We are a software company, and our mascot is a friendly green robot on crawler tracks. We want a few hand-posed desk robots of it, to stand on reception desks and shelves and to give to long-standing partners.

1. Look: green, with a wide flat head, round eyes, a smile, side antennae and claw hands. The chest carries a vent, a dial and four coloured buttons. No screws may show.
2. Size: standing straight, at most 225 mm tall. With the arms hanging it must be under 180 mm wide, and its tracks must stand on a shelf 150 mm deep.
3. Mass: under 400 g.
4. Movement, all by hand, with no power of any kind:
   - body and head turn all the way round;
   - body leans at least 8° forward and back;
   - head nods at least 20° each way;
   - arms go from hanging at the sides to raised.
5. It keeps any pose it is put in, also with a 5 g stub of 7 mm pencil in each hand.
6. It doesn't fall over in any pose on a level desk.
7. Pushed gently along a polished desk, it rolls on turning tracks without skidding, and stays where it is left.
8. A knocked arm or head should give way. With the base held, 5 N at a hand or the top of the head must break nothing, even at the end of travel.
9. Use: dry offices, handled by adults. It is not a toy for children.
10. Quantity: two a year. This is a mid-priced gift: bench time is acceptable, large one-off costs are not.
11. Maker: a small model and prototype shop with milling, turning, laser cutting, several kinds of 3D printing, grinding, casting in small moulds and a paint booth. It buys from hardware and rubber catalogues, and can send out moulding, sheet metal and casting.

## Design

**What has to hold, and what has to slip**

Nothing here is heavy. The difficulty is friction: seven posing joints must hold, while the tracks must run freely. I budget 290 g for the figure, about 200 g of it above the waist.

The worst pose leans the body 9°, nods the head forward and reaches out both hands with pencil stubs. About the waist, the leaning body gives 200 g × 10 mm, or 20 N mm. The nodded head adds about 14 and the arms with their stubs about 10, so the waist must hold some 45 N mm. The same moment shifts the figure's centre of mass by 45 / 2.84 = 16 mm. With the wheels 83 mm apart both ways, the support reaches at least 41.5 mm from the middle, so no pose tips it.

Rolling sets the opposite limit. If a polished desk has a friction of 0.18, the tracks grip with only 2.84 × 0.18 = 0.51 N. Above that drag, they skid.

**Stacking the figure**

The base frame stands 8.6 mm off the desk and is 18.4 high. Then come a 10.4 gap, a 94 torso, a 10.5 gap and a 61 head, which makes 203 mm. The torso's underside is only 1.8 mm above the tracks. More room would mean a longer waist, and a figure that looks less squat.

At two a year no injection mould pays. Milling hollow shells wastes most of a block. I print nearly everything in ABS filament, because acetone welds ABS to itself and so no screws show. PLA prints more easily but doesn't weld this way. Torso and head are each split at mid-depth, so that sockets, pegs and pad pockets are open to work on.

**Balls that grip in spite of the printer**

A ball pinched directly between two stiff shells depends on a few hundredths of a millimetre. A printer scatters by tenths, so such a joint comes out loose or jammed. Instead, a soft silicone pad, 8 × 8 × 6 mm, pushes each ball into a narrow ring seat. The waist pad is squeezed by 1.4 mm, so an error of 0.3 mm costs about a fifth of its force. I estimate holding torques of 175 N mm at the waist, 110 at the neck and 90 at the shoulders, to be tested. The neck needs about 20 and a shoulder about 7.

The waist ball is 24 mm on a 14 mm post, and the others are 22 mm on 8 mm rods. The rim of each mouth is the stop, except that a head tipped sideways meets the torso first, at about 18°, or sooner when it also nods. The waist mouth is oval, 18 mm deep and 15.9 across, which gives 9° fore and aft but only about 4° sideways, where the torso already presses on a track. One neck ball in the torso and another in the head each nod about 24°.

The shoulder mouths stand square to the sloping torso walls. An upper arm therefore swings from about 21° below level to 44° above it, and the elbow does the rest with 103° each way. The elbow is a tongue in a fork on a coiled spring pin, 2 × 8. The pin's grip of about 40 N mm compares with 2.4 N mm from forearm and stub.

A 7 mm stub would lie loose in the bare 12 mm claw, and slide out endwise when the claw is turned flat. So each claw has a lining of neoprene sponge, 3 mm thick and open where the claw is. Silicone sponge would not stay glued, and would come out with the pencil. The stub squeezes it by 0.5 mm all round. If the sponge then presses with 0.02 N/mm² on 140 mm², at a friction of 0.5, it holds the stub with 0.02 × 140 × 0.5 = 1.4 N, against 0.05 N of weight. Solid rubber would grip much harder, and pushing a stub in would strain the elbow.

The torso is closed over bare balls, and the arms and neck are welded into them later. If each ball were one with its arm, both arms would dangle from the torso while its seam was clamped. The arms can also be printed lying down, with layers along the rods. The neck is printed upright, so a 3 × 32 steel pin runs inside it. The thin antennae get 1.5 mm spring wire for the same reason.

**Tracks that turn under half a newton**

Pinned links would take 41 links and 41 pins a side at this pitch, and every pin drags. I fold one 0.4 mm wall of ABS into a continuous band instead. Each wheel has 15 teeth, and a loop of 41 folds leaves 13 on each straight run, so the pitch is 83 / 13 = 6.385 mm. The folded wall bends about a radius of 15 × 6.385 / 2π = 15.24 mm, and the same pitch fits run and wheel.

Off the wheels the band must be a circle. One that rests as an oval has a preferred position, and would spring the figure back. It is printed in its fitted form and heat-set round, or printed round directly. On the wheels the circle is stretched by 3.5 %, and I estimate that it pulls with 0.9 N in each run.

Each wheel is two like halves on a stainless axle, with the brace running in a slot between them. A wheel hung outside a side plate would have the track's pull well off its bearing and would run crooked. The halves stand on the ends of the 24 mm axle, which leaves a slot of 3.4 for a 3 mm brace. Flats on the axle line up the teeth.

The axle is only 3 mm thick for the sake of drag. Track pull and weight load each wheel with about 1.9 N. At a friction of 0.3, four axles cost 4 × 1.9 × 0.3 × 1.5 / 15.24 = 0.22 N. An 8 mm axle would cost 0.6 N and the tracks would skid. With the band's own bending, I expect 0.4 to 0.5 N in all.

**Closing shells that can't be opened again**

Hooks, four in the torso and two in the head, hold the halves against the pads while I try the joints. The torso hooks are 2.2 thick and 21 long, and bend by 0.6 as they snap in: 1.5 × 2.2 × 0.6 / 21² = 0.45 % strain, which ABS bears. They have 0.3 mm of room, so the seam can stand slightly open until a clamp shuts it for welding. The back half's cups end 1.5 mm short of the seam and its wall beside each mouth 0.4 short, so that acetone doesn't wick to a ball.

I buy the pads, pins, wire and core, and the sponge as 8 mm sheet. The claw linings are punched from it, since neoprene gives off acid fumes under a laser. There are no cables or hoses.

The order is:
1. Weld the braces to the base, epoxy the wheels round them, and spring the tracks on.
2. Lay the waist post and three balls in the torso front, push four pads into the back, snap it on, try the joints, clamp and weld.
3. Add dial and buttons, and weld the post into the base.
4. Pin the forearms, glue the linings into the claws with cyanoacrylate, and weld the arms into their balls.
5. Glue the core into the neck, close the head round its ball and pad, weld on the eyes, and weld the neck into its ball.
6. Fit the antennae last, since they are the easiest to break.

A track can be replaced over the outer flanges. A worn pad can't, because the shells are welded. That is the price of showing no screws, and the buyer must be asked whether it will do.

**Check against the brief**

- Look: met. Every feature is there and no screw shows.
- Size: met. It is 203 mm tall against 225, at most 158 wide with the arms hanging against 180, and 119 long over the tracks for a shelf of 150.
- Mass: met. The budget is 290 g; summed piece by piece it comes nearer 320, under the limit of 400.
- Movement: missed in part, by the hanging arms; the rest is met. The body leans 9° where 8° is asked, the head nods 24° where 20° is, both turn all round, and the arms hang from the elbows and rise. The upper arms stop 21° below level, so only the forearms hang at the sides. Before release the buyer must accept that, or the shoulders must be changed to let the upper arms hang too. For that each shoulder ball, which lies 7 mm inside the wall, has to move outside it, clear of a torso that widens by 17 mm a side below. The housing, pad and stops for such a shoulder have to be worked out, and the model doesn't have them.
- Keeping a pose: the joints hold on estimated torques, at least three times the need; the pads are to be tested. The lined claws hold a pencil stub with an estimated 1.4 N against its 0.05 N of weight, and that grip is to be tested too.
- Standing: met, with a shift of 16 mm against 41.5.
- Rolling: to be tested. A drag of up to 0.5 N against 0.51 N of grip is almost no margin at 290 g. The top run also bows up and brushes the torso lightly, which that drag leaves out. If the tracks skid, the band must be made with less than its 3.5 % of stretch, so that it pulls less. Its top run then bows up more, so the waist may have to be longer too. Whether the figure stays where it is left is to be tested after long standing, since ABS creeps and the band may take a set on its wheels.
- Knocks: the joints slip first. At a stop, 5 N at the claw's tip puts about 28 MPa in the elbow tongue, near what printed ABS bears, and 5 N at the top of the head puts 5 × 153 / 13 = 59 N on the rim of the waist mouth. Both are to be tested, and the stress in that rim has to be worked out first. If the tongue cracks, it must be made thicker than its 2.8 mm.
- Offices and adult use: met, with nothing powered.
- Quantity: met, with no moulds. Cost: not costed; print hours, bench time and bought parts have to be priced before release. Maker: met, with pieces that the shop prints, turns or mills, or buys from catalogues.

The weak spots follow from my own choices and stay open until the buyer has been asked about them. The track is a thin band, and I estimate that a pull of about 7 N opens its folds for good. At full side tilt the torso presses a track's top run down by about 2 mm. The antennae remain the most fragile feature.

design.py (build123d, millimetres) builds the pieces and their assembly, and ends with product, the parts list, where each made piece names the folder of its shop programs. Its other words: bodies: what moves as one, the first standing still; joins: how the copies of a body hold; joints: a tree, each at 0 in the pose drawn; after: joints that move first; holds_by: the pair that keeps a setting, or hand, or load; flexible: thin and springy; couples: gears, screws, belts and cables; rolls: how it runs on the floor; order: each copy with the way it comes from, and how far; show: about six seconds of the product at work; along: threaded on before the wire is fixed; bends: pressed aside as the other moves; in_place: wound, tied or threaded where it sits; yearly: how many are made in a year; spec: the ratings, loads, sizes and flows of such a product; turn: leaves its place by turning; drives: what moves each axis; tools: tool points with their payload.

FILE: design.py
"""A hand-posed desk robot on tracks, printed in ABS and welded with acetone."""
from math import acos, atan, cos, degrees, pi, radians, sqrt, tan

from build123d import *


WALL, FACE_WALL, CUP_WALL = 2, 2.4, 2
RIB, RIB_HEIGHT = 1.1, 4
PLAY = 0.2  # across a peg or key that is welded in
RUN = 0.4  # across a running fit
SPARE = 1  # under the end of a peg or key
LEAD_IN = 0.4
EDGE, SEAM = 0.5, 0.2
CORNER = 1
PEG_D, PEG_LENGTH, BOSS = 3.6, 4, 7.4
RECESS = 0.4  # locates the trim on the chest

# The seams. Hooks hold the halves together against the pads until they are clamped and welded, and no wet face comes near a ball
HOOK_WIDTH, HOOK_REACH, HOOK_NOSE = 10, 4, 3  # the catch lies so far past the seam
BARB = 0.8  # on the hook and on its ledge; they overlap by this less PLAY
HOOK_ROOM = 0.3  # between barb and ledge with the seam shut, so that a hook snaps in though their printed undersides sag
TORSO_HOOK, HEAD_HOOK = 2.2, 1.2  # thick; either bends 0.5 % as it snaps in
DRY = 3  # the weld, and any seat, end so far from where a ball crosses the seam
DRY_GAP, MOAT = 0.4, 1.5  # the back half falls short of the seam: its wall beside a mouth, and its cups

PAD, PAD_HEIGHT = 8, 6
PAD_POCKET = (7.6, 12)  # it grips the pad one way, and lets it bulge the other
PAD_FOOT, PAD_STEP = 9.6, 1  # a low step at each end of its floor keeps the pad in the middle
WAIST_SQUEEZE, NECK_SQUEEZE, SHOULDER_SQUEEZE = 1.4, 1.2, 1  # about 22, 15 and 12 N, which hold 175, 110 and 90 N mm
SEAT_PROUD = 0.3  # the rest of a socket is so far off the ball
SEAT_AT, SEAT_HALF, SEAT_FOOT = 30, 3, 10  # degrees from the ball's equator, and to each side of that

CORE_D, CORE_LENGTH = 3, 32  # ISO 2338 pin
WIRE_D, WIRE_LENGTH = 1.5, 18

# Tracks
TRACK_GAUGE, WHEELBASE = 83, 83
TRACK_WIDTH, TRACK_R, TREAD_WIDTH = 25, 17.8, 4.3
TRACK_WALL, TRACK_BEVEL = 0.4, 0.25  # one wide bead, as thick in its corners as along it; round a wheel it has 12 MPa
FOLD_R, GROOVE = 11.9, 1.1  # where the folds lie in the wheel, and the floor of a groove
TEETH, FOLDS = 15, 41
TRACK_PITCH = 2 * WHEELBASE / (FOLDS - TEETH)
PITCH_R = TEETH * TRACK_PITCH / (2 * pi)  # the line that the folded wall bends about, so one pitch holds on run and wheel
# Off the wheels a track is a circle, so it has no place to spring back to. On them it is stretched so much and pulls
# with 0.9 N in each run; the figure then rolls under 0.4 to 0.5 N and stays where it is left
STRETCH = 0.035
FREE_R = FOLDS * TRACK_PITCH / (1 + STRETCH) / (2 * pi)

# Wheels
WHEEL_D, WHEEL_WIDTH, FLANGE = 27.2, 30, 1.8
FLANGE_FLARE = 0.5  # leads the folds in between the flanges
TOOTH_R = 16.6  # under the track the teeth rise into the ribs, and back them against a finger
VALLEY = [(FOLD_R, 1), (FOLD_R + 0.4, 1.5), (WHEEL_D / 2, 2), (TOOTH_R, 2.9)]  # height and half width
HUB_D, RIM_BORE, SPOKE, SPOKES = 14.8, 22, 1.2, 4  # the broad hub keeps the wheel square to its brace
AXLE_D, AXLE_LENGTH, AXLE_FLAT, AXLE_KEY = 3, 24, 1, 7  # thin steel, so that the track's pull costs little friction
AXLE_FIT, AXLE_RUN = 0.1, 0.2  # play in the wheel and in the fork
AXLE_Z = TRACK_R

# Base and braces
BASE_WIDTH, BASE_DEPTH, BASE_HEIGHT = 80, 38, 18.4
BASE_Z = AXLE_Z - BASE_HEIGHT / 2
BASE_WALL, BASE_SIDE, BLOCK_WIDTH = 4, 3, 24
LETTER_X, LETTER_SPREAD, LETTER_STROKE, LETTER_BAR, LETTER_BAR_Y = 24.5, 10, 5, 2, -5
STUD_D, STUD_LENGTH, STUD_PITCH, STUD_RIB, STUD_RIB_LENGTH = 5, 9, 20, 3.6, 8
BRACE = TRACK_GAUGE - BASE_WIDTH
FORK_R, FORK_MOUTH, FORK_REACH = 8.5, 6, 6
FORK_THROAT = 2  # keeps the axle in
SLOT = BRACE + RUN

# Waist
POST_D, WAIST_BALL_D = 14, 24
POST_KEY, POST_KEY_LENGTH = 9, 12
WAIST_GAP = 10.4
WAIST_DEPTH = 12  # ball centre above the torso's bottom
WAIST_MOUTH = (15.9, 18)  # narrower across, so that the post stops the torso before it pinches a track on its brace

# Torso
TORSO_BOTTOM, TORSO_TOP, TORSO_HEIGHT, TORSO_DEPTH = 102, 63, 94, 38
TORSO_SLANT = degrees(atan((TORSO_BOTTOM - TORSO_TOP) / 2 / TORSO_HEIGHT))
TORSO_PEGS = [(side * x, z) for side in (-1, 1) for x, z in ((45.5, 4.5), (37.6, TORSO_HEIGHT / 2))]
TORSO_HOOKS = (16, 61.5)  # heights on each side wall
RAMP = (1.4, 7)  # under chest and back, high and long: it clears the tracks at full lean, and leads their ribs in
VENT_AT, VENT_SLOTS, VENT_PITCH, VENT_SLOT, VENT_HEIGHT, VENT_DEPTH = (-15.4, 78.4), 8, 3, 1.5, 13, 1.2
VENT_FRAME, VENT_LINE = (26, 16.4), 0.5
GAUGE_Z, GAUGE_WIDTH, GAUGE_HEIGHT, GAUGE_PLATE, GAUGE_RIM, GAUGE_PROUD = 34, 47.4, 16.3, 0.8, 2.1, 2.4
NEEDLE_Z, NEEDLE_HUB, NEEDLE_TIP, NEEDLE_LENGTH, NEEDLE_ANGLE = 4.3, 4, 0.9, 8.5, 44
BUTTON_Z, BUTTON_SIZE, BUTTON_PROUD, BUTTON_PITCH, BUTTON_CORNER = 27.3, (10.8, 7), 3, 12.3, 1.2
BUTTON_X = [(k - 1.5) * BUTTON_PITCH for k in range(4)]

# Neck and head
BALL_D, ROD_D = 22, 8
ROD_SEAT = 2  # a rod that is welded into its ball ends so far past the centre
NECK_DEPTH, NECK_GAP, NECK_MOUTH = 7.9, 10.5, 15.8  # ball centre under the shell's face; torso to head; the hole
NECK_LENGTH = NECK_GAP + 2 * NECK_DEPTH
HEAD_BOTTOM, HEAD_TOP, HEAD_HEIGHT, HEAD_DEPTH = 89, 80, 61, 26
HEAD_SLANT = degrees(atan((HEAD_BOTTOM - HEAD_TOP) / 2 / HEAD_HEIGHT))
HEAD_PEGS = [(side * x, z) for side in (-1, 1) for x, z in ((39.7, 4.5), (35.8, 56.5))]
HEAD_HOOKS = (18,)
FACE_RIBS, RIB_PITCH = 6, 11  # the face is bridged from rib to rib
SMILE = [(0, 9.4), (15.4, 10.4), (30.6, 13), (34, 22.2), (46, 26.2)]
SMILE_WIDTH, SMILE_DEPTH, JAW_PROUD = 1.8, 0.8, 1  # the groove keeps a closed floor over the neck's socket
EYE_X, EYE_Z, EYE_RING_D, EYE_D, EYE_PROUD, EYE_ROUND = 16.5, 39.5, 25.6, 17.2, 3, 1.2
PUPIL, PUPIL_AT, PUPIL_DEPTH = 3.4, (2.3, 1.8), 0.8
ANTENNA_Z, DOME_D, DOME_HEIGHT, STALK_D, KNOB_D, KNOB_AT = 47.5, 17.5, 5.6, 2.8, 6.4, 15.8

# Arms
SHOULDER_X, SHOULDER_Z, SHOULDER_MOUTH = 27.4, 81, 18
UPPER_ARM, FOREARM = 41, 34.5
KNUCKLE_D, KNUCKLE_WIDTH, KNUCKLE_ROUND, DIMPLE_D = 12.4, 9, 0.6, 3.2
BLEND_FROM, BLEND_TO, BLEND_END = 4.4, 13, 6  # the cheeks run out into the rod: how far from the elbow, and how wide there
TONGUE_D, TONGUE = 9, 2.8  # smaller than the cheeks, to leave them a broad root
SLEEVE_END, WRIST_D = 16.2, 5
CLAW_D, CLAW_BORE, CLAW_GAP = 20.6, 12, 3.8
LINING_BORE = 6  # soft sponge, which a 7 mm pencil squeezes by 0.5 all round
PIN_HOLE, PIN_D, PIN_BORE, PIN_LENGTH = 2, 2.2, 1.5, 8  # ISO 8751 light coiled pin, free; in the tongue it holds about 40 N mm
PIN_LEAD_IN = 0.3

# Travel to each side of the middle, in degrees
ELBOW_STOP = 103  # until the tongue's neck meets the fork's root
WAIST_SWING, NECK_SWING, SHOULDER_SWING = 9, 25, 33  # until the rod meets the rim of its mouth
NECK_SIDE, HEAD_SIDE = 16, 14  # until the nodding head meets the torso
WAIST_SIDE = 4  # until the post meets the side of its mouth
ALL_ROUND = [-180, 180]

WAIST_POSE = (4, 0, 0)
NECK_POSE = (7, -1, 0)
HEAD_POSE = (10, -1.5, -3)
LEFT_LIFT, RIGHT_LIFT, LEFT_BEND, RIGHT_BEND = -6.5, 10.5, 100, 99
ARM_ROLL = 4

ON_BED = (Align.CENTER, Align.CENTER, Align.MIN)

# Sockets: centre, the way the rod leaves, ball, mouth (across and deep), squeeze, and where the pad lies
PAD_BEHIND, PAD_ABOVE = Rot(-90, 0, 90), Rot(180, 0, 0)  # in the torso a pocket lies along the wall beside it
TORSO_SOCKETS = [
    ((0, WAIST_DEPTH), 180, WAIST_BALL_D, WAIST_MOUTH, WAIST_SQUEEZE, PAD_BEHIND),
    ((0, TORSO_HEIGHT - NECK_DEPTH), 0, BALL_D, (NECK_MOUTH,) * 2, NECK_SQUEEZE, PAD_BEHIND),
    *[((side * SHOULDER_X, SHOULDER_Z), side * (90 - TORSO_SLANT), BALL_D, (SHOULDER_MOUTH,) * 2, SHOULDER_SQUEEZE, PAD_BEHIND) for side in (-1, 1)],
]
HEAD_SOCKETS = [((0, NECK_DEPTH), 180, BALL_D, (NECK_MOUTH,) * 2, NECK_SQUEEZE, PAD_ABOVE)]


def trapezoid(bottom, top, height):
    """The outline of the torso or the head."""
    with BuildSketch() as outline:
        Polygon((-bottom / 2, 0), (bottom / 2, 0), (top / 2, height), (-top / 2, height), align=None)
        fillet(outline.vertices(), CORNER)
    return outline.sketch


def side_wall(bottom, slant, side, z):
    """On the side of the torso or the head, over the seam, with z outward."""
    return Pos(side * (bottom / 2 - z * tan(radians(slant))), 0, z) * Rot(0, side * (90 - slant), 0)


def ball(d):
    """A ball about the origin. Its hidden pole is flat to stand on the bed."""
    with BuildPart() as part:
        Sphere(d / 2, arc_size1=-45, align=None)
    return part.part


def socket(d, mouth, squeeze, pad_side):
    """The room for a ball whose rod leaves along z, with a pocket for its pad along pad_side's z and a ring seat opposite.
    Toward front and back it is a cone that prints unsupported."""
    r, free = d / 2, d / 2 + SEAT_PROUD
    knee = free * sqrt(0.5)
    with BuildPart() as room:
        Sphere(free)
        with BuildSketch(mode=Mode.PRIVATE) as roof:
            Polygon((0, knee), (knee, knee), (2 * knee - free, free), (0, free), align=None)
            mirror(about=Plane.XZ)
        with BuildPart(mode=Mode.SUBTRACT):
            with BuildSketch(Plane(pad_side * Rot(-90, 0, 0))):
                with BuildLine():
                    seat = CenterArc((0, 0), r, SEAT_AT - SEAT_HALF, 2 * SEAT_HALF)
                    foot = CenterArc((0, 0), free + SEAT_PROUD, SEAT_AT - SEAT_FOOT, 2 * SEAT_FOOT)
                    Line(seat @ 0, foot @ 0)
                    Line(seat @ 1, foot @ 1)
                make_face()
            revolve(axis=Axis(pad_side))
            Box(2 * d, 2 * DRY, 2 * d, mode=Mode.SUBTRACT)  # the seat never crosses the seam
        revolve(roof.sketch.faces(), Axis.Y)
        with Locations(pad_side):
            floor = r - squeeze + PAD_HEIGHT
            Box(*PAD_POCKET, floor - PAD_STEP, align=ON_BED)
            Box(PAD_POCKET[0], PAD_FOOT, floor, align=ON_BED)
        with BuildSketch():
            if mouth[0] == mouth[1]:
                Circle(mouth[0] / 2)
            else:
                Ellipse(mouth[0] / 2, mouth[1] / 2)
        extrude(amount=d)
    return room.part


def latch(hollow, thick, front):
    """Inside a side wall, with z outward: the back half's hook, which rises from its panel, or the front half's ledge."""
    face = -WALL - BARB - PLAY
    with BuildPart() as part:
        with BuildSketch(Plane.YZ):
            if front:
                ledge = HOOK_ROOM - HOOK_REACH
                Polygon((0, -WALL / 2), (ledge, -WALL / 2), (ledge, -WALL - BARB), (-HOOK_NOSE, -WALL - BARB), (0, -WALL), align=None)
            else:
                nose = -HOOK_REACH - HOOK_NOSE
                Polygon((-HOOK_REACH, face), (-HOOK_REACH, face + BARB), (-HOOK_REACH - LEAD_IN, face + BARB), (nose, face), (nose, face - thick),
                        (hollow - CORNER, face - thick), (hollow, face - thick - CORNER), (hollow, face), align=None)
        extrude(amount=HOOK_WIDTH / 2, both=True)
    return part.part


def half_shell(outline, depth, sockets, pegs, hooks, hook, front, face_up=False, ramp=None):
    """Half of the torso or head, with its seam at y = 0. Its inside is."""
    way = Vector(0, -1 if front else 1, 0)
    size, hollow = outline.bounding_box().size, depth / 2 - (FACE_WALL if front else WALL)
    with BuildPart() as shell:
        extrude(Plane.XZ * outline, depth / 2, dir=way)
        chamfer(shell.faces().sort_by(Axis.Y)[0 if front else -1].edges(), EDGE)
        chamfer(shell.faces().sort_by(Axis.Y)[-1 if front else 0].edges(), SEAM)
        if ramp:
            with BuildSketch(Plane.YZ):
                Polygon((depth / 2 - ramp[1], 0), (depth / 2, 0), (depth / 2, ramp[0]), align=None)
                mirror(about=Plane.YZ)
            extrude(amount=size.X, both=True, mode=Mode.SUBTRACT)
        with BuildSketch(mode=Mode.PRIVATE) as cups:
            for at, _, d, *_ in sockets:
                with Locations(at):
                    RegularPolygon(d / 2 + CUP_WALL, 8, major_radius=False, rotation=22.5)
        with BuildSketch(Plane.XZ, mode=Mode.PRIVATE) as room:  # all but the wall, the cups and the bosses
            add(outline)
            inside = offset(amount=-WALL)
            add(cups.sketch, mode=Mode.SUBTRACT)
            with Locations(*pegs):
                Rectangle(BOSS, BOSS, mode=Mode.SUBTRACT)
            if face_up:
                with Locations((0, size.Y / 2)), GridLocations(RIB_PITCH, 0, FACE_RIBS, 1):
                    Rectangle(RIB, size.Y, mode=Mode.SUBTRACT)
        extrude([face for face in room.sketch.faces() if face.area > 2 * BOSS**2], hollow, dir=way, mode=Mode.SUBTRACT)
        if not face_up:
            with BuildSketch(Plane.XZ.offset(-way.Y * hollow)):  # a low cross stiffens the panel
                with Locations((0, size.Y / 2)):
                    Rectangle(RIB, size.Y)
                    Rectangle(size.X, RIB)
                add(inside, mode=Mode.INTERSECT)
            extrude(amount=RIB_HEIGHT, dir=-way)
        with Locations(Plane.XZ), Locations(*pegs):
            if front:
                Cylinder((PEG_D + PLAY) / 2, PEG_LENGTH + SPARE, align=ON_BED, mode=Mode.SUBTRACT)
                Cone((PEG_D + PLAY) / 2 + LEAD_IN, (PEG_D + PLAY) / 2, LEAD_IN, align=ON_BED, mode=Mode.SUBTRACT)
            else:
                Cylinder(PEG_D / 2, PEG_LENGTH, align=ON_BED)
        if not front:
            chamfer(shell.edges().group_by(Axis.Y)[0], LEAD_IN)
            with BuildSketch(Plane.XZ):  # acetone wicks along the tight land only, and stops at these steps
                add(inside)
                with Locations(*pegs):
                    Rectangle(BOSS, BOSS, mode=Mode.SUBTRACT)
            extrude(amount=-MOAT, mode=Mode.SUBTRACT)
            with BuildSketch(Plane.XZ):
                for at, _, d, *_ in sockets:
                    with Locations(at):
                        Circle(d / 2 + SEAT_PROUD + DRY)
            extrude(amount=-DRY_GAP, mode=Mode.SUBTRACT)
        for (x, z), angle, d, mouth, squeeze, pad_side in sockets:
            if pad_side is PAD_ABOVE:  # this pad's pocket lies wholly in the back half, and enters the front one dry
                play = RUN if front else 0
                low, high = z + d / 2 + SEAT_PROUD - play, z + d / 2 - squeeze + PAD_HEIGHT + CUP_WALL + play
                eaves = -PAD_POCKET[1] / 2 - SPARE - play
                with BuildSketch(Plane.YZ.offset(x)):
                    Polygon((hollow, low), (hollow, high), (eaves, high), (eaves - (high - low) / 2, (low + high) / 2), (eaves, low), align=None)
                extrude(amount=PAD_POCKET[0] / 2 + CUP_WALL + play, both=True, mode=Mode.SUBTRACT if front else Mode.ADD)
            add(Pos(x, 0, z) * Rot(0, angle, 0) * socket(d, mouth, squeeze, pad_side), mode=Mode.SUBTRACT)
        with Locations(*hooks):
            add(latch(hollow, hook, front))
    return shell.part


def torso_half(front):
    hooks = [side_wall(TORSO_BOTTOM, TORSO_SLANT, side, z) for side in (-1, 1) for z in TORSO_HOOKS]
    return half_shell(trapezoid(TORSO_BOTTOM, TORSO_TOP, TORSO_HEIGHT), TORSO_DEPTH, TORSO_SOCKETS, TORSO_PEGS, hooks, TORSO_HOOK, front, ramp=RAMP)


def gauge_outline():
    with BuildSketch() as outline:
        with BuildLine():
            arc = ThreePointArc((GAUGE_WIDTH / 2, 0), (0, GAUGE_HEIGHT), (-GAUGE_WIDTH / 2, 0))
            Line(arc @ 1, arc @ 0)
        make_face()
        fillet(outline.vertices(), EDGE)
    return outline.sketch


def make_torso_back():
    return torso_half(front=False)


def make_torso_front():
    chest = Plane.XZ.offset(TORSO_DEPTH / 2)
    with BuildPart() as torso:
        add(torso_half(front=True))
        with BuildSketch(chest):
            with Locations(VENT_AT), GridLocations(VENT_PITCH, 0, VENT_SLOTS, 1):
                RectangleRounded(VENT_SLOT, VENT_HEIGHT, EDGE)
        extrude(amount=-VENT_DEPTH, mode=Mode.SUBTRACT)
        with BuildSketch(chest):
            with Locations(VENT_AT):
                Rectangle(*VENT_FRAME)
                with Locations((-VENT_LINE, 0)):  # the fine line round it is open on the left
                    Rectangle(VENT_FRAME[0], VENT_FRAME[1] - 2 * VENT_LINE, mode=Mode.SUBTRACT)
        extrude(amount=-RECESS, mode=Mode.SUBTRACT)
        with BuildSketch(chest):  # seats for the gauge and the buttons
            with Locations((0, GAUGE_Z)):
                add(gauge_outline())
            with Locations(*[(x, BUTTON_Z) for x in BUTTON_X]):
                RectangleRounded(*BUTTON_SIZE, BUTTON_CORNER)
            offset(amount=PLAY / 2)
        extrude(amount=-RECESS, mode=Mode.SUBTRACT)
    return torso.part


def make_gauge():
    outline = gauge_outline()
    radius = (GAUGE_WIDTH**2 / 4 + GAUGE_HEIGHT**2) / (2 * GAUGE_HEIGHT)
    with BuildPart() as gauge:
        extrude(outline, RECESS + GAUGE_PROUD)
        chamfer(gauge.edges().group_by(Axis.Z)[-1], LEAD_IN / 2)
        with Locations((0, GAUGE_HEIGHT - radius, RECESS + GAUGE_PLATE)):
            Cylinder(radius - GAUGE_RIM, GAUGE_PROUD, align=ON_BED, mode=Mode.SUBTRACT)
        with BuildSketch():  # the needle
            with Locations((0, NEEDLE_Z)), Locations(Rot(0, 0, NEEDLE_ANGLE)):
                add(teardrop())
        extrude(amount=RECESS + GAUGE_PROUD)
    return gauge.part


def teardrop():
    """The needle: its hub at the origin, its tip along x."""
    hub, tip = NEEDLE_HUB / 2, NEEDLE_TIP / 2
    along = (hub - tip) / NEEDLE_LENGTH
    across = sqrt(1 - along**2)
    with BuildSketch() as needle:
        with BuildLine():
            back = ThreePointArc((hub * along, hub * across), (-hub, 0), (hub * along, -hub * across))
            nose = ThreePointArc((NEEDLE_LENGTH + tip * along, -tip * across), (NEEDLE_LENGTH + tip, 0), (NEEDLE_LENGTH + tip * along, tip * across))
            Line(back @ 1, nose @ 0)
            Line(nose @ 1, back @ 0)
        make_face()
    return needle.sketch


def make_button():
    with BuildPart() as button:
        with BuildSketch():
            RectangleRounded(*BUTTON_SIZE, BUTTON_CORNER)
        extrude(amount=RECESS + BUTTON_PROUD)
        fillet(button.edges().group_by(Axis.Z)[-1], CORNER)
    return button.part


def antenna_place(side):
    return side_wall(HEAD_BOTTOM, HEAD_SLANT, side, ANTENNA_Z)


def head_half(front):
    hooks = [side_wall(HEAD_BOTTOM, HEAD_SLANT, side, z) for side in (-1, 1) for z in HEAD_HOOKS]
    with BuildPart() as head:
        add(half_shell(trapezoid(HEAD_BOTTOM, HEAD_TOP, HEAD_HEIGHT), HEAD_DEPTH, HEAD_SOCKETS, HEAD_PEGS, hooks, HEAD_HOOK, front, face_up=front))
        with Locations(antenna_place(-1), antenna_place(1)):  # an antenna's wire locates it
            CounterSinkHole((WIRE_D + PLAY) / 2, (WIRE_D + PLAY) / 2 + LEAD_IN, WALL + SPARE, 90)
    return head.part


def make_head_back():
    return head_half(front=False)


def make_head_front():
    face = Plane.XZ.offset(HEAD_DEPTH / 2)
    smile = [(-x, z) for x, z in SMILE[:0:-1]] + SMILE
    with BuildPart() as head:
        add(head_half(front=True))
        with BuildSketch(face.offset(-EDGE)):  # the raised jaw
            Polygon((smile[0][0], -1), (smile[-1][0], -1), *smile[::-1], align=None)
            add(trapezoid(HEAD_BOTTOM, HEAD_TOP, HEAD_HEIGHT), mode=Mode.INTERSECT)
        extrude(amount=EDGE + JAW_PROUD)
        chamfer(head.edges().group_by(Axis.Y)[0], EDGE)
        with BuildSketch(face.offset(-SMILE_DEPTH)):
            with BuildLine():
                Polyline(*smile)
                offset(amount=SMILE_WIDTH / 2, side=Side.BOTH)
            make_face()
        extrude(amount=SMILE_DEPTH + JAW_PROUD, mode=Mode.SUBTRACT)
        with BuildSketch(face):  # the pupils: square posts that also clock the eyeballs
            with Locations(PUPIL_AT), Locations((-EYE_X, EYE_Z), (EYE_X, EYE_Z)):
                Rectangle(PUPIL - PLAY, PUPIL - PLAY)
        extrude(amount=EYE_PROUD - PUPIL_DEPTH)
    return head.part


def make_eye_ring():
    with BuildPart() as ring:
        Cylinder(EYE_RING_D / 2, EYE_PROUD, align=ON_BED)
        fillet(ring.edges().sort_by(Axis.Z)[-1], EYE_ROUND)
        Hole(EYE_D / 2)
        chamfer(ring.edges().group_by(Axis.Z)[0].sort_by(SortBy.RADIUS)[0], LEAD_IN)
    return ring.part


def make_eyeball():
    with BuildPart() as eyeball:
        with BuildSketch():
            Circle((EYE_D - PLAY) / 2)
            with Locations(PUPIL_AT):
                Rectangle(PUPIL, PUPIL, mode=Mode.SUBTRACT)
        extrude(amount=EYE_PROUD)
        chamfer(eyeball.edges().group_by(Axis.Z)[0], LEAD_IN)
    return eyeball.part


def make_antenna():
    radius = (DOME_D**2 / 4 + DOME_HEIGHT**2) / (2 * DOME_HEIGHT)
    with BuildPart() as antenna:
        with Locations((0, 0, DOME_HEIGHT - radius)):
            Sphere(radius)
        Cylinder(DOME_D / 2 - SEAM, DOME_HEIGHT, align=ON_BED, mode=Mode.INTERSECT)  # no feather edge at the rim
        Cylinder(STALK_D / 2, KNOB_AT, align=ON_BED)
        with Locations((0, 0, KNOB_AT)):
            Sphere(KNOB_D / 2)
        necks = [edge for edge in antenna.edges().filter_by(GeomType.CIRCLE) if abs(edge.radius - STALK_D / 2) < 0.01 and edge.center().Z > 0]
        fillet(necks, CORNER)
        with Locations(Rot(180, 0, 0)):
            CounterSinkHole((WIRE_D + PLAY) / 2, (WIRE_D + PLAY) / 2 + LEAD_IN, WIRE_LENGTH - WALL, 90)
    return antenna.part


def make_antenna_wire():
    with BuildPart() as wire:
        Cylinder(WIRE_D / 2, WIRE_LENGTH, align=ON_BED)
        chamfer(wire.edges().filter_by(GeomType.CIRCLE), SEAM)
    return wire.part


def make_pad():
    with BuildPart() as pad:
        Box(PAD, PAD, PAD_HEIGHT, align=ON_BED)
    return pad.part


def make_core():
    with BuildPart() as core:
        Cylinder(CORE_D / 2, CORE_LENGTH, align=ON_BED)
        chamfer(core.edges().filter_by(GeomType.CIRCLE), PIN_LEAD_IN)
    return core.part


def make_ball():
    """For the shoulders and the neck's foot. It is shut into the torso alone, and its rod is welded in afterwards."""
    bore = (ROD_D + PLAY) / 2
    with BuildPart() as part:
        add(ball(BALL_D))
        with Locations((0, 0, -ROD_SEAT)):
            Cylinder(bore, BALL_D, align=ON_BED, mode=Mode.SUBTRACT)
        chamfer(part.edges().filter_by(GeomType.CIRCLE).sort_by(Axis.Z)[-1], PIN_LEAD_IN)
    return part.part


def make_neck():
    """The centre of its ball in the torso at the origin; the head's ball is one with the rod."""
    with BuildPart() as neck:
        with Locations((0, 0, NECK_LENGTH)):
            Sphere(BALL_D / 2)
        with Locations((0, 0, -ROD_SEAT)):
            Cylinder(ROD_D / 2, NECK_LENGTH, align=ON_BED)
        fillet(neck.edges().filter_by(GeomType.CIRCLE).filter_by(lambda edge: abs(edge.radius - ROD_D / 2) < 0.01).sort_by(Axis.Z)[-1], EDGE)
        chamfer(neck.edges().sort_by(Axis.Z)[0], LEAD_IN)
        with Locations(Plane.XY.offset(-ROD_SEAT).reverse()):
            CounterSinkHole((CORE_D + PLAY) / 2, (CORE_D + PLAY) / 2 + LEAD_IN, CORE_LENGTH + SPARE, 90)
    return neck.part


def elbow_room():
    """A disc round the elbow, less a wedge along x. The wedges of fork and tongue meet as the stops."""
    flank = KNUCKLE_D * tan(radians(90 - ELBOW_STOP / 2))
    with BuildSketch() as room:
        Circle((KNUCKLE_D + RUN) / 2)
        Polygon((0, 0), (KNUCKLE_D, -flank), (KNUCKLE_D, flank), align=None, mode=Mode.SUBTRACT)
    return room.sketch


def make_upper_arm():
    """The centre of its shoulder ball at the origin, the elbow up z with its pin along y."""
    elbow = Plane((0, 0, UPPER_ARM), x_dir=(0, 0, -1), z_dir=(0, -1, 0))
    with BuildPart() as arm:
        with Locations(elbow):
            Cylinder(KNUCKLE_D / 2, KNUCKLE_WIDTH)
        fillet(arm.edges().filter_by(GeomType.CIRCLE), KNUCKLE_ROUND)
        with BuildSketch(Plane.XY.offset(UPPER_ARM - BLEND_FROM)):
            RectangleRounded(ROD_D + PLAY, KNUCKLE_WIDTH - SEAM, CORNER)
        with BuildSketch(Plane.XY.offset(UPPER_ARM - BLEND_TO)):
            RectangleRounded(BLEND_END, BLEND_END, 2 * CORNER)
        loft(ruled=True)
        with Locations((0, 0, -ROD_SEAT)):
            Cylinder(ROD_D / 2, UPPER_ARM + ROD_SEAT, align=ON_BED)
        chamfer(arm.edges().sort_by(Axis.Z)[0], LEAD_IN)
        with BuildSketch(elbow):
            add(elbow_room())
            Circle((TONGUE_D + RUN) / 2)
        extrude(amount=(TONGUE + RUN) / 2, both=True, mode=Mode.SUBTRACT)
        with Locations(elbow.offset(KNUCKLE_WIDTH / 2), elbow.offset(-KNUCKLE_WIDTH / 2).reverse()):
            CounterSinkHole(PIN_HOLE / 2, DIMPLE_D / 2, KNUCKLE_WIDTH / 2, 90)
    return arm.part


def make_forearm():
    """The elbow at the origin with its pin along z, the claw along x."""
    with BuildPart() as arm:
        with Locations(Plane.YZ):
            Cylinder(ROD_D / 2, SLEEVE_END, align=ON_BED)
        chamfer(arm.edges().sort_by(Axis.X)[-1], LEAD_IN)
        with Locations(Plane.YZ):
            Cylinder(WRIST_D / 2, FOREARM, align=ON_BED)
        with BuildSketch(Plane.XY.offset(TONGUE / 2), Plane.XY.offset(-TONGUE / 2 - ROD_D)):
            Circle((KNUCKLE_D + RUN) / 2)
        extrude(amount=ROD_D, mode=Mode.SUBTRACT)
        extrude(elbow_room(), TONGUE / 2, both=True, mode=Mode.SUBTRACT)
        with BuildPart() as tongue:
            Cylinder(TONGUE_D / 2, TONGUE)
            chamfer(tongue.edges().filter_by(GeomType.CIRCLE), LEAD_IN)
        with Locations((FOREARM, 0)):
            Cylinder(CLAW_D / 2, ROD_D)
            Hole(CLAW_BORE / 2)
            Box(CLAW_D, CLAW_GAP, ROD_D, align=(Align.MIN, Align.CENTER, Align.CENTER), mode=Mode.SUBTRACT)
        claw = [edge for edge in arm.edges() if edge.center().X > SLEEVE_END + 1 and abs(abs(edge.center().Z) - ROD_D / 2) < 0.01]
        chamfer(claw, LEAD_IN)
        with Locations(Plane.XY.offset(TONGUE / 2), Plane.XY.offset(-TONGUE / 2).reverse()):
            CounterSinkHole(PIN_HOLE / 2, PIN_HOLE / 2 + PIN_LEAD_IN, TONGUE / 2, 90)
    return arm.part


def make_elbow_pin():
    with BuildPart() as pin:
        Cylinder(PIN_D / 2, PIN_LENGTH)
        chamfer(pin.edges().filter_by(GeomType.CIRCLE), SEAM)
        Hole(PIN_BORE / 2)
    return pin.part


def make_claw_lining():
    """The pencil's axis along z, the gap along x like the claw's."""
    with BuildPart() as lining:
        Cylinder(CLAW_BORE / 2, ROD_D)
        Hole(LINING_BORE / 2)
        Box(CLAW_D, CLAW_GAP, ROD_D, align=(Align.MIN, Align.CENTER, Align.CENTER), mode=Mode.SUBTRACT)
    return lining.part


def make_waist_post():
    """The ball at the origin; the post and its square foot run up z."""
    foot = WAIST_DEPTH + WAIST_GAP
    with BuildPart() as post:
        add(ball(WAIST_BALL_D))
        Cylinder(POST_D / 2, foot, align=ON_BED)
        with BuildSketch(Plane.XY.offset(foot)):
            RectangleRounded(POST_KEY, POST_KEY, CORNER)
        extrude(amount=POST_KEY_LENGTH)
        chamfer(post.edges().group_by(Axis.Z)[-1], LEAD_IN)
    return post.part


def make_base():
    inside = BASE_DEPTH / 2 - BASE_WALL
    with BuildPart() as base:
        with BuildSketch():
            Rectangle(BASE_WIDTH, BASE_DEPTH)
            Rectangle(BASE_WIDTH - 2 * BASE_SIDE, 2 * inside, mode=Mode.SUBTRACT)
            Rectangle(BLOCK_WIDTH, BASE_DEPTH)
            with Locations((-LETTER_X, 0), (LETTER_X, 0)):  # a letter A braces each bay
                for side in (-1, 1):
                    foot, half = side * LETTER_SPREAD, LETTER_STROKE / 2
                    Polygon((foot - half, -inside), (foot + half, -inside), (half, inside), (-half, inside), align=None)
                with Locations((0, LETTER_BAR_Y)):
                    Rectangle(LETTER_SPREAD + LETTER_STROKE, LETTER_BAR)
        extrude(amount=BASE_HEIGHT)
        with BuildSketch(Plane.XY.offset(BASE_HEIGHT)) as key:  # the waist post's socket
            RectangleRounded(POST_KEY + PLAY, POST_KEY + PLAY, CORNER)
        extrude(amount=-POST_KEY_LENGTH - SPARE, mode=Mode.SUBTRACT)
        chamfer([edge for edge in base.edges().group_by(Axis.Z)[-1] if Vector(edge.center().X, edge.center().Y).length < POST_KEY], LEAD_IN)
        for side in (-1, 1):  # pegs for the braces, each on a rib that carries it while it is printed
            flank = Plane((side * BASE_WIDTH / 2, 0, BASE_HEIGHT / 2), x_dir=(0, side, 0), z_dir=(side, 0, 0))
            with Locations(flank), GridLocations(STUD_PITCH, 0, 2, 1):
                Cylinder(STUD_D / 2, STUD_LENGTH, align=ON_BED)
                Box(STUD_RIB, BASE_HEIGHT / 2, STUD_RIB_LENGTH, align=(Align.CENTER, Align.MAX, Align.MIN))
        chamfer(base.edges().group_by(Axis.X)[0] + base.edges().group_by(Axis.X)[-1], LEAD_IN)
    return base.part


def make_brace():
    """Flat in xy: x runs along the track, y = 0 is the axles' height."""
    bore = (AXLE_D + AXLE_RUN) / 2
    with BuildPart() as brace:
        with BuildSketch() as plate:
            side = [(BASE_DEPTH / 2, -BASE_HEIGHT / 2), (WHEELBASE / 2, -FORK_R), (WHEELBASE / 2, FORK_R), (BASE_DEPTH / 2, BASE_HEIGHT / 2)]
            Polygon(*side, *[(-x, y) for x, y in side[::-1]], align=None)
            with PolarLocations(WHEELBASE / 2, 2):
                Circle(FORK_R)
                with Locations((bore + SPARE, 0)):
                    RectangleRounded(FORK_R, FORK_MOUTH, CORNER, align=(Align.MIN, Align.CENTER), mode=Mode.SUBTRACT)
            Rectangle(WHEELBASE + 2 * FORK_REACH, 2 * BASE_HEIGHT, mode=Mode.INTERSECT)
            fillet(plate.vertices().group_by(Axis.X)[0] + plate.vertices().group_by(Axis.X)[-1], CORNER)
            with GridLocations(STUD_PITCH, 0, 2, 1):
                Circle((STUD_D + PLAY) / 2, mode=Mode.SUBTRACT)
                Rectangle(STUD_RIB + PLAY, BASE_HEIGHT, align=(Align.CENTER, Align.MAX), mode=Mode.SUBTRACT)
        extrude(amount=BRACE)
        chamfer(brace.edges().group_by(Axis.Z)[0] + brace.edges().group_by(Axis.Z)[-1], LEAD_IN)
        with Locations(Plane.XY.offset(BRACE), Plane.XY.reverse()), GridLocations(WHEELBASE, 0, 2, 1):
            CounterSinkHole(bore, bore + PIN_LEAD_IN, BRACE / 2, 90)
        with PolarLocations(WHEELBASE / 2, 2):
            Box(FORK_R, FORK_THROAT, BRACE, align=(Align.MIN, Align.CENTER, Align.MIN), mode=Mode.SUBTRACT)
    return brace.part


def make_wheel_half():
    """Inner and outer alike: a flange on z = 0, and on it a toothed drum that ends at the brace's slot."""
    height, rim = (WHEEL_WIDTH - SLOT) / 2, WHEEL_D / 2
    track_edge, floor, bore = (WHEEL_WIDTH - TRACK_WIDTH) / 2, (WHEEL_WIDTH - AXLE_LENGTH) / 2, (AXLE_D + AXLE_FIT) / 2
    with BuildPart() as wheel:
        with BuildSketch(Plane.XZ):
            Polygon((0, 0), (rim - LEAD_IN, 0), (rim, LEAD_IN), (rim, track_edge), (TOOTH_R, track_edge + TOOTH_R - rim),
                    (TOOTH_R, height - LEAD_IN), (0, height - LEAD_IN), align=None)
        revolve(axis=Axis.Z)
        with BuildSketch(Plane.XY.offset(FLANGE - FLANGE_FLARE)), PolarLocations(0, TEETH):
            Polygon(*[(r, -half) for r, half in VALLEY], *VALLEY[::-1], align=None)
        extrude(amount=height, mode=Mode.SUBTRACT)
        with Locations((0, 0, FLANGE - FLANGE_FLARE)):
            Cone(rim, FOLD_R - PLAY, FLANGE_FLARE, align=ON_BED)
        with BuildSketch(Plane.XY.offset(FLANGE)):
            Circle(RIM_BORE / 2 - LEAD_IN)
            Circle(HUB_D / 2, mode=Mode.SUBTRACT)
            with PolarLocations(RIM_BORE / 4, SPOKES):
                Rectangle(RIM_BORE / 2, SPOKE, mode=Mode.SUBTRACT)
        extrude(amount=height, mode=Mode.SUBTRACT)
        with Locations((0, 0, FLANGE)):  # the hub's face runs on the brace
            Cylinder(HUB_D / 2 - LEAD_IN, height - FLANGE, align=ON_BED)
        with Locations((0, 0, height)):  # the axle stands on the floor of this hole, which sets the slot
            CounterSinkHole(bore, bore + LEAD_IN, height - floor, 90)
        with Locations((AXLE_FLAT + AXLE_FIT / 2, 0, floor)):  # a flat brings the teeth of both halves in line
            Box(AXLE_D, AXLE_D, AXLE_KEY - SPARE, align=(Align.MIN, Align.CENTER, Align.MIN))
    return wheel.part


def make_axle():
    """Round where it runs in the fork, with a flat at each end."""
    with BuildPart() as axle:
        Cylinder(AXLE_D / 2, AXLE_LENGTH)
        chamfer(axle.edges().filter_by(GeomType.CIRCLE), PIN_LEAD_IN)
        with Locations(*[(AXLE_FLAT, 0, end * AXLE_LENGTH / 2) for end in (-1, 1)]):
            Box(AXLE_D, AXLE_D, 2 * AXLE_KEY, align=(Align.MIN, Align.CENTER, Align.CENTER), mode=Mode.SUBTRACT)
    return axle.part


def on_wheels(folds):
    """So many folds along the fitted loop: a place on the line between the axles, with y outward."""
    half, along = divmod(folds, FOLDS / 2)
    run = max(along - TEETH / 2, 0)
    return Rot(0, 0, 180 * half) * Pos(WHEELBASE / 2 - run * TRACK_PITCH, 0) * Rot(0, 0, 180 + (along - run) * 360 / TEETH)


def off_wheels(folds):
    """The same place on the free circle."""
    return Rot(0, 0, folds * 360 / FOLDS) * Pos(0, FREE_R - PITCH_R)


def make_track(lying=on_wheels):
    """One folded wall: flat ribs outside, tapered folds inside that mesh with the wheels. At rest it has the shape
    off_wheels: it is printed so, or printed as it is fitted and then heat-set round."""
    cell = [(0, GROOVE / 2, FOLD_R + TRACK_WALL), (0.5, TREAD_WIDTH / 2, TRACK_R)]
    corners = [(lying(k + step) * Pos(side * half, r)).position for k in range(FOLDS) for step, half, r in cell for side in (1, -1)]
    with BuildPart() as track:
        with BuildSketch():
            Polygon(*corners, align=None)
            offset(amount=-TRACK_WALL, kind=Kind.INTERSECTION, mode=Mode.SUBTRACT)
        extrude(amount=TRACK_WIDTH / 2, both=True)
        chamfer([edge for edge in track.edges().filter_by(Axis.Z) if not edge.is_interior], TRACK_BEVEL)
    return track.part

# Where the links stand
WAIST = Pos(0, 0, BASE_Z + BASE_HEIGHT + WAIST_GAP + WAIST_DEPTH)
TORSO = WAIST * Rot(*WAIST_POSE) * Pos(0, 0, -WAIST_DEPTH)
NECK = TORSO * Pos(0, 0, TORSO_HEIGHT - NECK_DEPTH) * Rot(*NECK_POSE)
NOD = NECK * Pos(0, 0, NECK_LENGTH) * Rot(*HEAD_POSE)
HEAD = NOD * Pos(0, 0, -NECK_DEPTH)
LEFT_SHOULDER = TORSO * Pos(-SHOULDER_X, 0, SHOULDER_Z) * Rot(0, LEFT_LIFT - 90, ARM_ROLL)
RIGHT_SHOULDER = TORSO * Pos(SHOULDER_X, 0, SHOULDER_Z) * Rot(0, 90 - RIGHT_LIFT, -ARM_ROLL)
LEFT_ELBOW = LEFT_SHOULDER * Pos(0, 0, UPPER_ARM) * Rot(90, 0, 90 + LEFT_BEND)
RIGHT_ELBOW = RIGHT_SHOULDER * Pos(0, 0, UPPER_ARM) * Rot(90, 0, 90 - RIGHT_BEND)
FACING = Rot(90, 0, 0)
CHEST = TORSO * Pos(0, RECESS - TORSO_DEPTH / 2, 0) * FACING
EYES = [HEAD * Pos(side * EYE_X, -HEAD_DEPTH / 2, EYE_Z) * FACING for side in (-1, 1)]
ANTENNAE = [HEAD * antenna_place(side) for side in (-1, 1)]
PADS = [shell * Pos(x, 0, z) * Rot(0, angle, 0) * pad_side * Pos(0, 0, d / 2 - squeeze)
        for shell, sockets in ((TORSO, TORSO_SOCKETS), (HEAD, HEAD_SOCKETS)) for (x, z), angle, d, _, squeeze, pad_side in sockets]
BALLS = {"Upper arm-1": LEFT_SHOULDER, "Upper arm-2": RIGHT_SHOULDER, "Neck-1": NECK}
ALONG_TRACK = Rot(90, 90, 0)
WHEELS = {"left front wheel": (-1, -1), "left rear wheel": (-1, 1), "right front wheel": (1, -1), "right rear wheel": (1, 1)}
HUBS = [Pos(side * TRACK_GAUGE / 2, end * WHEELBASE / 2, AXLE_Z) * Rot(0, side * 90, 90 - side * 90) for side, end in WHEELS.values()]

if __name__ == "__main__":
    brace, track, wheel_half, axle = make_brace(), make_track(), make_wheel_half(), make_axle()
    joint_ball, upper_arm, forearm, pin = make_ball(), make_upper_arm(), make_forearm(), make_elbow_pin()
    eye_ring, eyeball, antenna, button = make_eye_ring(), make_eyeball(), make_antenna(), make_button()
    pad, wire, lining = make_pad(), make_antenna_wire(), make_claw_lining()
    assembly = Compound(children=[
        Pos(0, 0, BASE_Z) * make_base(),  # Base-1
        *[Pos(side * TRACK_GAUGE / 2 - BRACE / 2, 0, AXLE_Z) * ALONG_TRACK * brace for side in (-1, 1)],  # Brace
        *[hub * Pos(0, 0, -WHEEL_WIDTH / 2) * wheel_half for hub in HUBS],  # Inner wheel
        *[hub * Pos(0, 0, WHEEL_WIDTH / 2) * Rot(180, 0, 0) * wheel_half for hub in HUBS],  # Outer wheel
        *[hub * axle for hub in HUBS],  # Axle
        *[Pos(side * TRACK_GAUGE / 2, 0, AXLE_Z) * ALONG_TRACK * track for side in (-1, 1)],  # Track
        WAIST * Rot(180, 0, 0) * make_waist_post(),  # Waist post-1
        TORSO * make_torso_back(),  # Torso back-1
        TORSO * make_torso_front(),  # Torso front-1
        CHEST * Pos(0, GAUGE_Z) * make_gauge(),  # Gauge-1
        CHEST * Pos(BUTTON_X[0], BUTTON_Z) * button,  # Yellow button-1
        CHEST * Pos(BUTTON_X[1], BUTTON_Z) * button,  # Red button-1
        CHEST * Pos(BUTTON_X[2], BUTTON_Z) * button,  # Purple button-1
        CHEST * Pos(BUTTON_X[3], BUTTON_Z) * button,  # Blue button-1
        NECK * make_neck(),  # Neck-1
        HEAD * make_head_back(),  # Head back-1
        HEAD * make_head_front(),  # Head front-1
        *[eye * eyeball for eye in EYES],  # Eyeball
        *[eye * eye_ring for eye in EYES],  # Eye ring
        *[place * antenna for place in ANTENNAE],  # Antenna
        *[place * Pos(0, 0, -WALL) * wire for place in ANTENNAE],  # Antenna wire
        *[shoulder * upper_arm for shoulder in (LEFT_SHOULDER, RIGHT_SHOULDER)],  # Upper arm
        *[elbow * forearm for elbow in (LEFT_ELBOW, RIGHT_ELBOW)],  # Forearm
        *[elbow * pin for elbow in (LEFT_ELBOW, RIGHT_ELBOW)],  # Elbow pin
        *[elbow * Pos(FOREARM, 0, 0) * lining for elbow in (LEFT_ELBOW, RIGHT_ELBOW)],  # Claw lining
        *[place * joint_ball for place in BALLS.values()],  # Ball
        NECK * Pos(0, 0, SPARE / 2 - ROD_SEAT) * make_core(),  # Core-1
        *[place * pad for place in PADS],  # Pad
    ])


def point(place, *xyz):
    return [round(v, 4) for v in (place * Pos(*xyz or (0, 0, 0))).position]


def way(place, *xyz):
    return [round(v, 6) for v in (place * Pos(*xyz)).position - place.position]


def about(middle, swing):
    return [round(middle - swing, 1), round(middle + swing, 1)]


def fore_and_aft(lift):
    """How far an arm that is lifted so much can swing across its round mouth."""
    return about(0, degrees(acos(cos(radians(SHOULDER_SWING)) / cos(radians(lift - TORSO_SLANT)))))


def printed(folder, finish):
    return {"folder": folder, "material": "ABS", "finish": finish}


GREEN, WHITE, BLACK = "#10b552 plastic", "white plastic", "#1c1c1e plastic"
BUTTONS = {"Yellow button": "#f5e642 paint", "Red button": "#d4102c paint", "Purple button": "#5e2447 paint", "Blue button": "#1f78ad paint"}

product = {
    "name": "Tracked desk robot",
    "yearly": 2,
    "pieces": {
        "Base": printed("base", GREEN),
        "Brace": printed("brace", GREEN),
        "Inner wheel": printed("wheel_half", WHITE),
        "Outer wheel": printed("wheel_half", WHITE),
        "Axle": {"folder": "axle", "material": "stainless steel 304", "finish": "stainless steel"},
        "Track": {**printed("track", BLACK), "flexible": True},
        "Waist post": printed("waist_post", GREEN),
        "Torso back": printed("torso_back", GREEN),
        "Torso front": printed("torso_front", GREEN),
        "Gauge": printed("gauge", WHITE),
        **{name: printed("button", paint) for name, paint in BUTTONS.items()},
        "Neck": printed("neck", GREEN),
        "Head back": printed("head_back", GREEN),
        "Head front": printed("head_front", GREEN),
        "Eyeball": printed("eyeball", WHITE),
        "Eye ring": printed("eye_ring", GREEN),
        "Antenna": printed("antenna", WHITE),
        "Ball": printed("ball", GREEN),
        "Upper arm": printed("upper_arm", GREEN),
        "Forearm": printed("forearm", GREEN),
        "Elbow pin": {"bought": "coiled spring pin ISO 8751 2 x 8, light duty", "material": "spring steel", "finish": "blackened steel", "grams": 0.1, "flexible": True},  # drawn free: it springs down to its holes
        "Core": {"bought": f"ISO2338 {CORE_D}x{CORE_LENGTH}"},
        "Antenna wire": {"bought": "spring steel wire 1.5 mm EN 10270-1, cut to 18", "material": "spring steel", "finish": "steel", "grams": 0.25},
        "Pad": {"bought": "silicone square cord 8 x 8, 30 Shore A, cut to 6", "material": "silicone", "finish": "white rubber", "grams": 0.44},  # drawn free, into its ball
        "Claw lining": {"bought": "neoprene sponge sheet 8 mm, soft, punched", "material": "neoprene rubber", "finish": "black rubber", "grams": 0.1},
    },
    "bodies": {
        "base": ["Base-1", "Brace-1", "Brace-2", "Waist post-1", "Track-1", "Track-2"],
        **{name: [f"Inner wheel-{k}", f"Outer wheel-{k}", f"Axle-{k}"] for k, name in enumerate(WHEELS, 1)},
        "torso": ["Torso back-1", "Torso front-1", "Gauge-1", *[f"{name}-1" for name in BUTTONS], *[f"Pad-{k}" for k in (1, 2, 3, 4)]],
        "neck": ["Neck-1", "Core-1", "Ball-3"],
        "head": ["Head back-1", "Head front-1", "Pad-5", *[f"{name}-{k}" for name in ("Eyeball", "Eye ring", "Antenna", "Antenna wire") for k in (1, 2)]],
        "left upper arm": ["Upper arm-1", "Ball-1", "Elbow pin-1"],
        "right upper arm": ["Upper arm-2", "Ball-2", "Elbow pin-2"],
        "left forearm": ["Forearm-1", "Claw lining-1"],
        "right forearm": ["Forearm-2", "Claw lining-2"],
    },
    "joins": [
        ["Waist post-1", "Base-1", "glue"],
        *[[f"Brace-{k}", "Base-1", "glue"] for k in (1, 2)],
        *[[f"{half} wheel-{k}", f"Axle-{k}", "glue"] for half in ("Inner", "Outer") for k in (1, 2, 3, 4)],  # epoxy, deep in the hole
        *[[f"{shell} front-1", f"{shell} back-1", how] for shell in ("Torso", "Head") for how in ("glue", "snap")],
        *[[f"{name}-1", "Torso front-1", "glue"] for name in ("Gauge", *BUTTONS)],
        *[[f"{name}-{k}", "Head front-1", "glue"] for name in ("Eyeball", "Eye ring", "Antenna") for k in (1, 2)],
        *[[f"Antenna-{k}", "Head back-1", "glue"] for k in (1, 2)],
        *[[f"Antenna wire-{k}", f"Antenna-{k}", "glue"] for k in (1, 2)],  # epoxy
        ["Core-1", "Neck-1", "glue"],  # epoxy
        *[[rod, f"Ball-{k}", "glue"] for k, rod in enumerate(BALLS, 1)],
        *[[f"Elbow pin-{k}", f"Upper arm-{k}", "press"] for k in (1, 2)],
        *[[f"Claw lining-{k}", f"Forearm-{k}", "glue"] for k in (1, 2)],  # cyanoacrylate
    ],
    "joints": [
        *[{"name": name, "type": "hinge", "on": "base", "moves": name, "at": point(hub), "axis": [1, 0, 0]} for name, hub in zip(WHEELS, HUBS)],
        {"name": "waist", "type": "ball", "on": "base", "moves": "torso", "at": point(WAIST), "axis": [0, 0, 1],
         "range": {"tilt": [-WAIST_SIDE, WAIST_SIDE], "lean": about(WAIST_POSE[0], WAIST_SWING), "turn": ALL_ROUND}, "holds_by": ["Pad-1", "Waist post-1"]},
        {"name": "neck", "type": "ball", "on": "torso", "moves": "neck", "at": point(NECK), "axis": way(NECK, 0, 0, 1),
         "range": {"tilt": about(-NECK_POSE[1], NECK_SIDE), "lean": about(NECK_POSE[0], NECK_SWING), "turn": ALL_ROUND}, "after": {"head.lean": HEAD_POSE[0]}, "holds_by": ["Pad-2", "Ball-3"]},
        {"name": "head", "type": "ball", "on": "neck", "moves": "head", "at": point(NOD), "axis": way(NOD, 0, 0, 1),
         "range": {"tilt": about(-HEAD_POSE[1], HEAD_SIDE), "lean": about(HEAD_POSE[0], NECK_SWING), "turn": ALL_ROUND}, "after": {"neck.lean": NECK_POSE[0]}, "holds_by": ["Pad-5", "Neck-1"]},
        {"name": "left shoulder", "type": "ball", "on": "torso", "moves": "left upper arm", "at": point(LEFT_SHOULDER), "axis": way(LEFT_SHOULDER, 0, 0, 1),
         "range": {"tilt": fore_and_aft(LEFT_LIFT), "lean": about(LEFT_LIFT - TORSO_SLANT, SHOULDER_SWING), "turn": ALL_ROUND}, "after": {"left elbow": -LEFT_BEND}, "holds_by": ["Pad-3", "Ball-1"]},
        {"name": "right shoulder", "type": "ball", "on": "torso", "moves": "right upper arm", "at": point(RIGHT_SHOULDER), "axis": way(RIGHT_SHOULDER, 0, 0, 1),
         "range": {"tilt": fore_and_aft(RIGHT_LIFT), "lean": about(TORSO_SLANT - RIGHT_LIFT, SHOULDER_SWING), "turn": ALL_ROUND}, "after": {"right elbow": -RIGHT_BEND}, "holds_by": ["Pad-4", "Ball-2"]},
        {"name": "left elbow", "type": "hinge", "on": "left upper arm", "moves": "left forearm", "at": point(LEFT_ELBOW), "axis": way(LEFT_ELBOW, 0, 0, 1),
         "range": about(-LEFT_BEND, ELBOW_STOP), "holds_by": ["Elbow pin-1", "Forearm-1"]},
        {"name": "right elbow", "type": "hinge", "on": "right upper arm", "moves": "right forearm", "at": point(RIGHT_ELBOW), "axis": way(RIGHT_ELBOW, 0, 0, -1),
         "range": about(-RIGHT_BEND, ELBOW_STOP), "holds_by": ["Elbow pin-2", "Forearm-2"]},
    ],
    "drives": [],  # every axis is posed by hand: there is no motor, battery, board or cable
    "bends": [[f"Track-{k}", f"Torso {half}-1"] for k in (1, 2) for half in ("front", "back")],  # tilted sideways, the torso bows the top run of a track down
    "couples": [
        {"follows": f"{side} rear wheel", "drive": f"{side} front wheel", "between": [f"{half} wheel-{2 * k - 1}", f"{half} wheel-{2 * k}"], "belt": f"Track-{k}", "ratio": 1}
        for k, side in enumerate(("left", "right"), 1) for half in ("Inner", "Outer")
    ],
    "rolls": {"along": [0, -1, 0], "wheels": [["left front wheel", "Track-1"], ["right front wheel", "Track-2"]]},
    "order": [
        {"put": ["Base-1"]},
        {"put": ["Brace-1"], "from": [-1, 0, 0], "travel": 15},
        {"put": ["Brace-2"], "from": [1, 0, 0], "travel": 15},
        *[step for k, (side, _) in enumerate(WHEELS.values(), 1) for step in (
            {"group": f"wheel {k}", "steps": [{"put": [f"Inner wheel-{k}"]}, {"put": [f"Axle-{k}"], "from": [side, 0, 0], "travel": 15}]},
            {"put": [f"@wheel {k}"], "from": [-side, 0, 0], "travel": 20},
            {"put": [f"Outer wheel-{k}"], "from": [side, 0, 0], "travel": 20})],
        {"put": ["Track-1", "Track-2"], "in_place": "wound"},  # once the epoxy is hard, each round band is sprung over the outer flanges
        {"group": "torso", "steps": [  # chest down: each ball lies in its ring seat by its own weight
            {"put": ["Torso front-1"]},
            {"put": ["Waist post-1", "Ball-1", "Ball-2", "Ball-3"], "from": way(TORSO, 0, 1, 0), "travel": 30},
            {"group": "torso back", "steps": [
                {"put": ["Torso back-1"]},
                {"put": [f"Pad-{k}" for k in (1, 2, 3, 4)], "from": way(TORSO, 0, -1, 0), "travel": 30}]},
            # The hooks snap in and hold it together. The seam is then clamped shut, brushed with acetone short of the mouths, and left so for a day
            {"put": ["@torso back"], "from": way(TORSO, 0, 1, 0), "travel": 40},
            {"put": [f"{name}-1" for name in ("Gauge", *BUTTONS)], "from": way(TORSO, 0, -1, 0), "travel": 15}]},
        {"put": ["@torso"], "from": [0, 0, 1], "travel": 20},
        *[step for k, shoulder, elbow, straighten in ((1, LEFT_SHOULDER, LEFT_ELBOW, -LEFT_BEND), (2, RIGHT_SHOULDER, RIGHT_ELBOW, RIGHT_BEND)) for step in (
            {"group": f"arm {k}", "steps": [
                {"put": [f"Upper arm-{k}"]},
                {"put": [f"Forearm-{k}"], "turn": {"at": point(elbow), "axis": way(elbow, 0, 0, 1), "angle": straighten}, "from": way(shoulder, 0, 0, 1), "travel": 20},
                {"put": [f"Elbow pin-{k}"], "from": way(elbow, 0, 0, 1), "travel": 15},
                {"put": [f"Claw lining-{k}"], "from": way(elbow, 0, 0, 1), "travel": 15}]},
            {"put": [f"@arm {k}"], "from": way(shoulder, 0, 0, 1), "travel": 20})],  # only the rod's tip is wetted, as on the neck
        {"group": "head", "steps": [  # on its back; it is snapped shut and welded like the torso
            {"put": ["Head back-1"]},
            {"put": ["Pad-5"], "path": [way(HEAD, 0, 0, -PAD), way(HEAD, 0, -HEAD_DEPTH, 0)]},
            {"group": "neck", "steps": [{"put": ["Neck-1"]}, {"put": ["Core-1"], "from": way(NECK, 0, 0, -1), "travel": 40}]},
            {"put": ["@neck"], "from": way(HEAD, 0, -1, 0), "travel": 30},
            {"put": ["Head front-1"], "from": way(HEAD, 0, -1, 0), "travel": 30},
            {"put": ["Eyeball-1", "Eyeball-2"], "from": way(HEAD, 0, -1, 0), "travel": 15},
            {"put": ["Eye ring-1", "Eye ring-2"], "from": way(HEAD, 0, -1, 0), "travel": 15}]},
        {"put": ["@head"], "from": way(NECK, 0, 0, 1), "travel": 20},
        *[step for k, place in enumerate(ANTENNAE, 1) for step in (
            {"group": f"antenna {k}", "steps": [{"put": [f"Antenna-{k}"]}, {"put": [f"Antenna wire-{k}"], "from": way(place, 0, 0, -1), "travel": 20}]},
            {"put": [f"@antenna {k}"], "from": way(place, 0, 0, 1), "travel": 15})],
    ],
    "show": [
        {"move": {"roll": 100, "waist.lean": 4, "neck.lean": 7, "head.lean": 8}, "seconds": 1.5},
        {"move": {"waist.turn": 25, "head.turn": -20, "head.tilt": 10, "neck.tilt": 3, "right shoulder.turn": -170, "right elbow": -35}, "seconds": 1.2},
        {"move": {"right elbow": -85, "right shoulder.tilt": 10}, "seconds": 0.4},
        {"move": {"right elbow": -25, "right shoulder.tilt": 0}, "seconds": 0.4},
        {"move": {"waist.turn": -25, "waist.tilt": 1, "neck.turn": 15, "head.turn": 15, "neck.tilt": -3, "head.tilt": -5, "head.lean": 22, "right shoulder.lean": 15, "right elbow": -55,
                  "left shoulder.turn": 170, "left shoulder.lean": -30, "left shoulder.tilt": 8, "left elbow": -55}, "seconds": 1.4},
        {"move": {"roll": 0, **{f"{joint}.{axis}": 0 for joint in ("waist", "neck", "head", "left shoulder", "right shoulder") for axis in ("tilt", "lean", "turn")},
                  "left elbow": 0, "right elbow": 0}, "seconds": 1.6},
    ],
    "tools": [{"on": f"Forearm-{k}", "at": point(elbow, FOREARM, 0, 0), "payload_kg": 0.005} for k, elbow in enumerate((LEFT_ELBOW, RIGHT_ELBOW), 1)],
    "spec": {"size": [None, None, 203], "grams": 290},
}
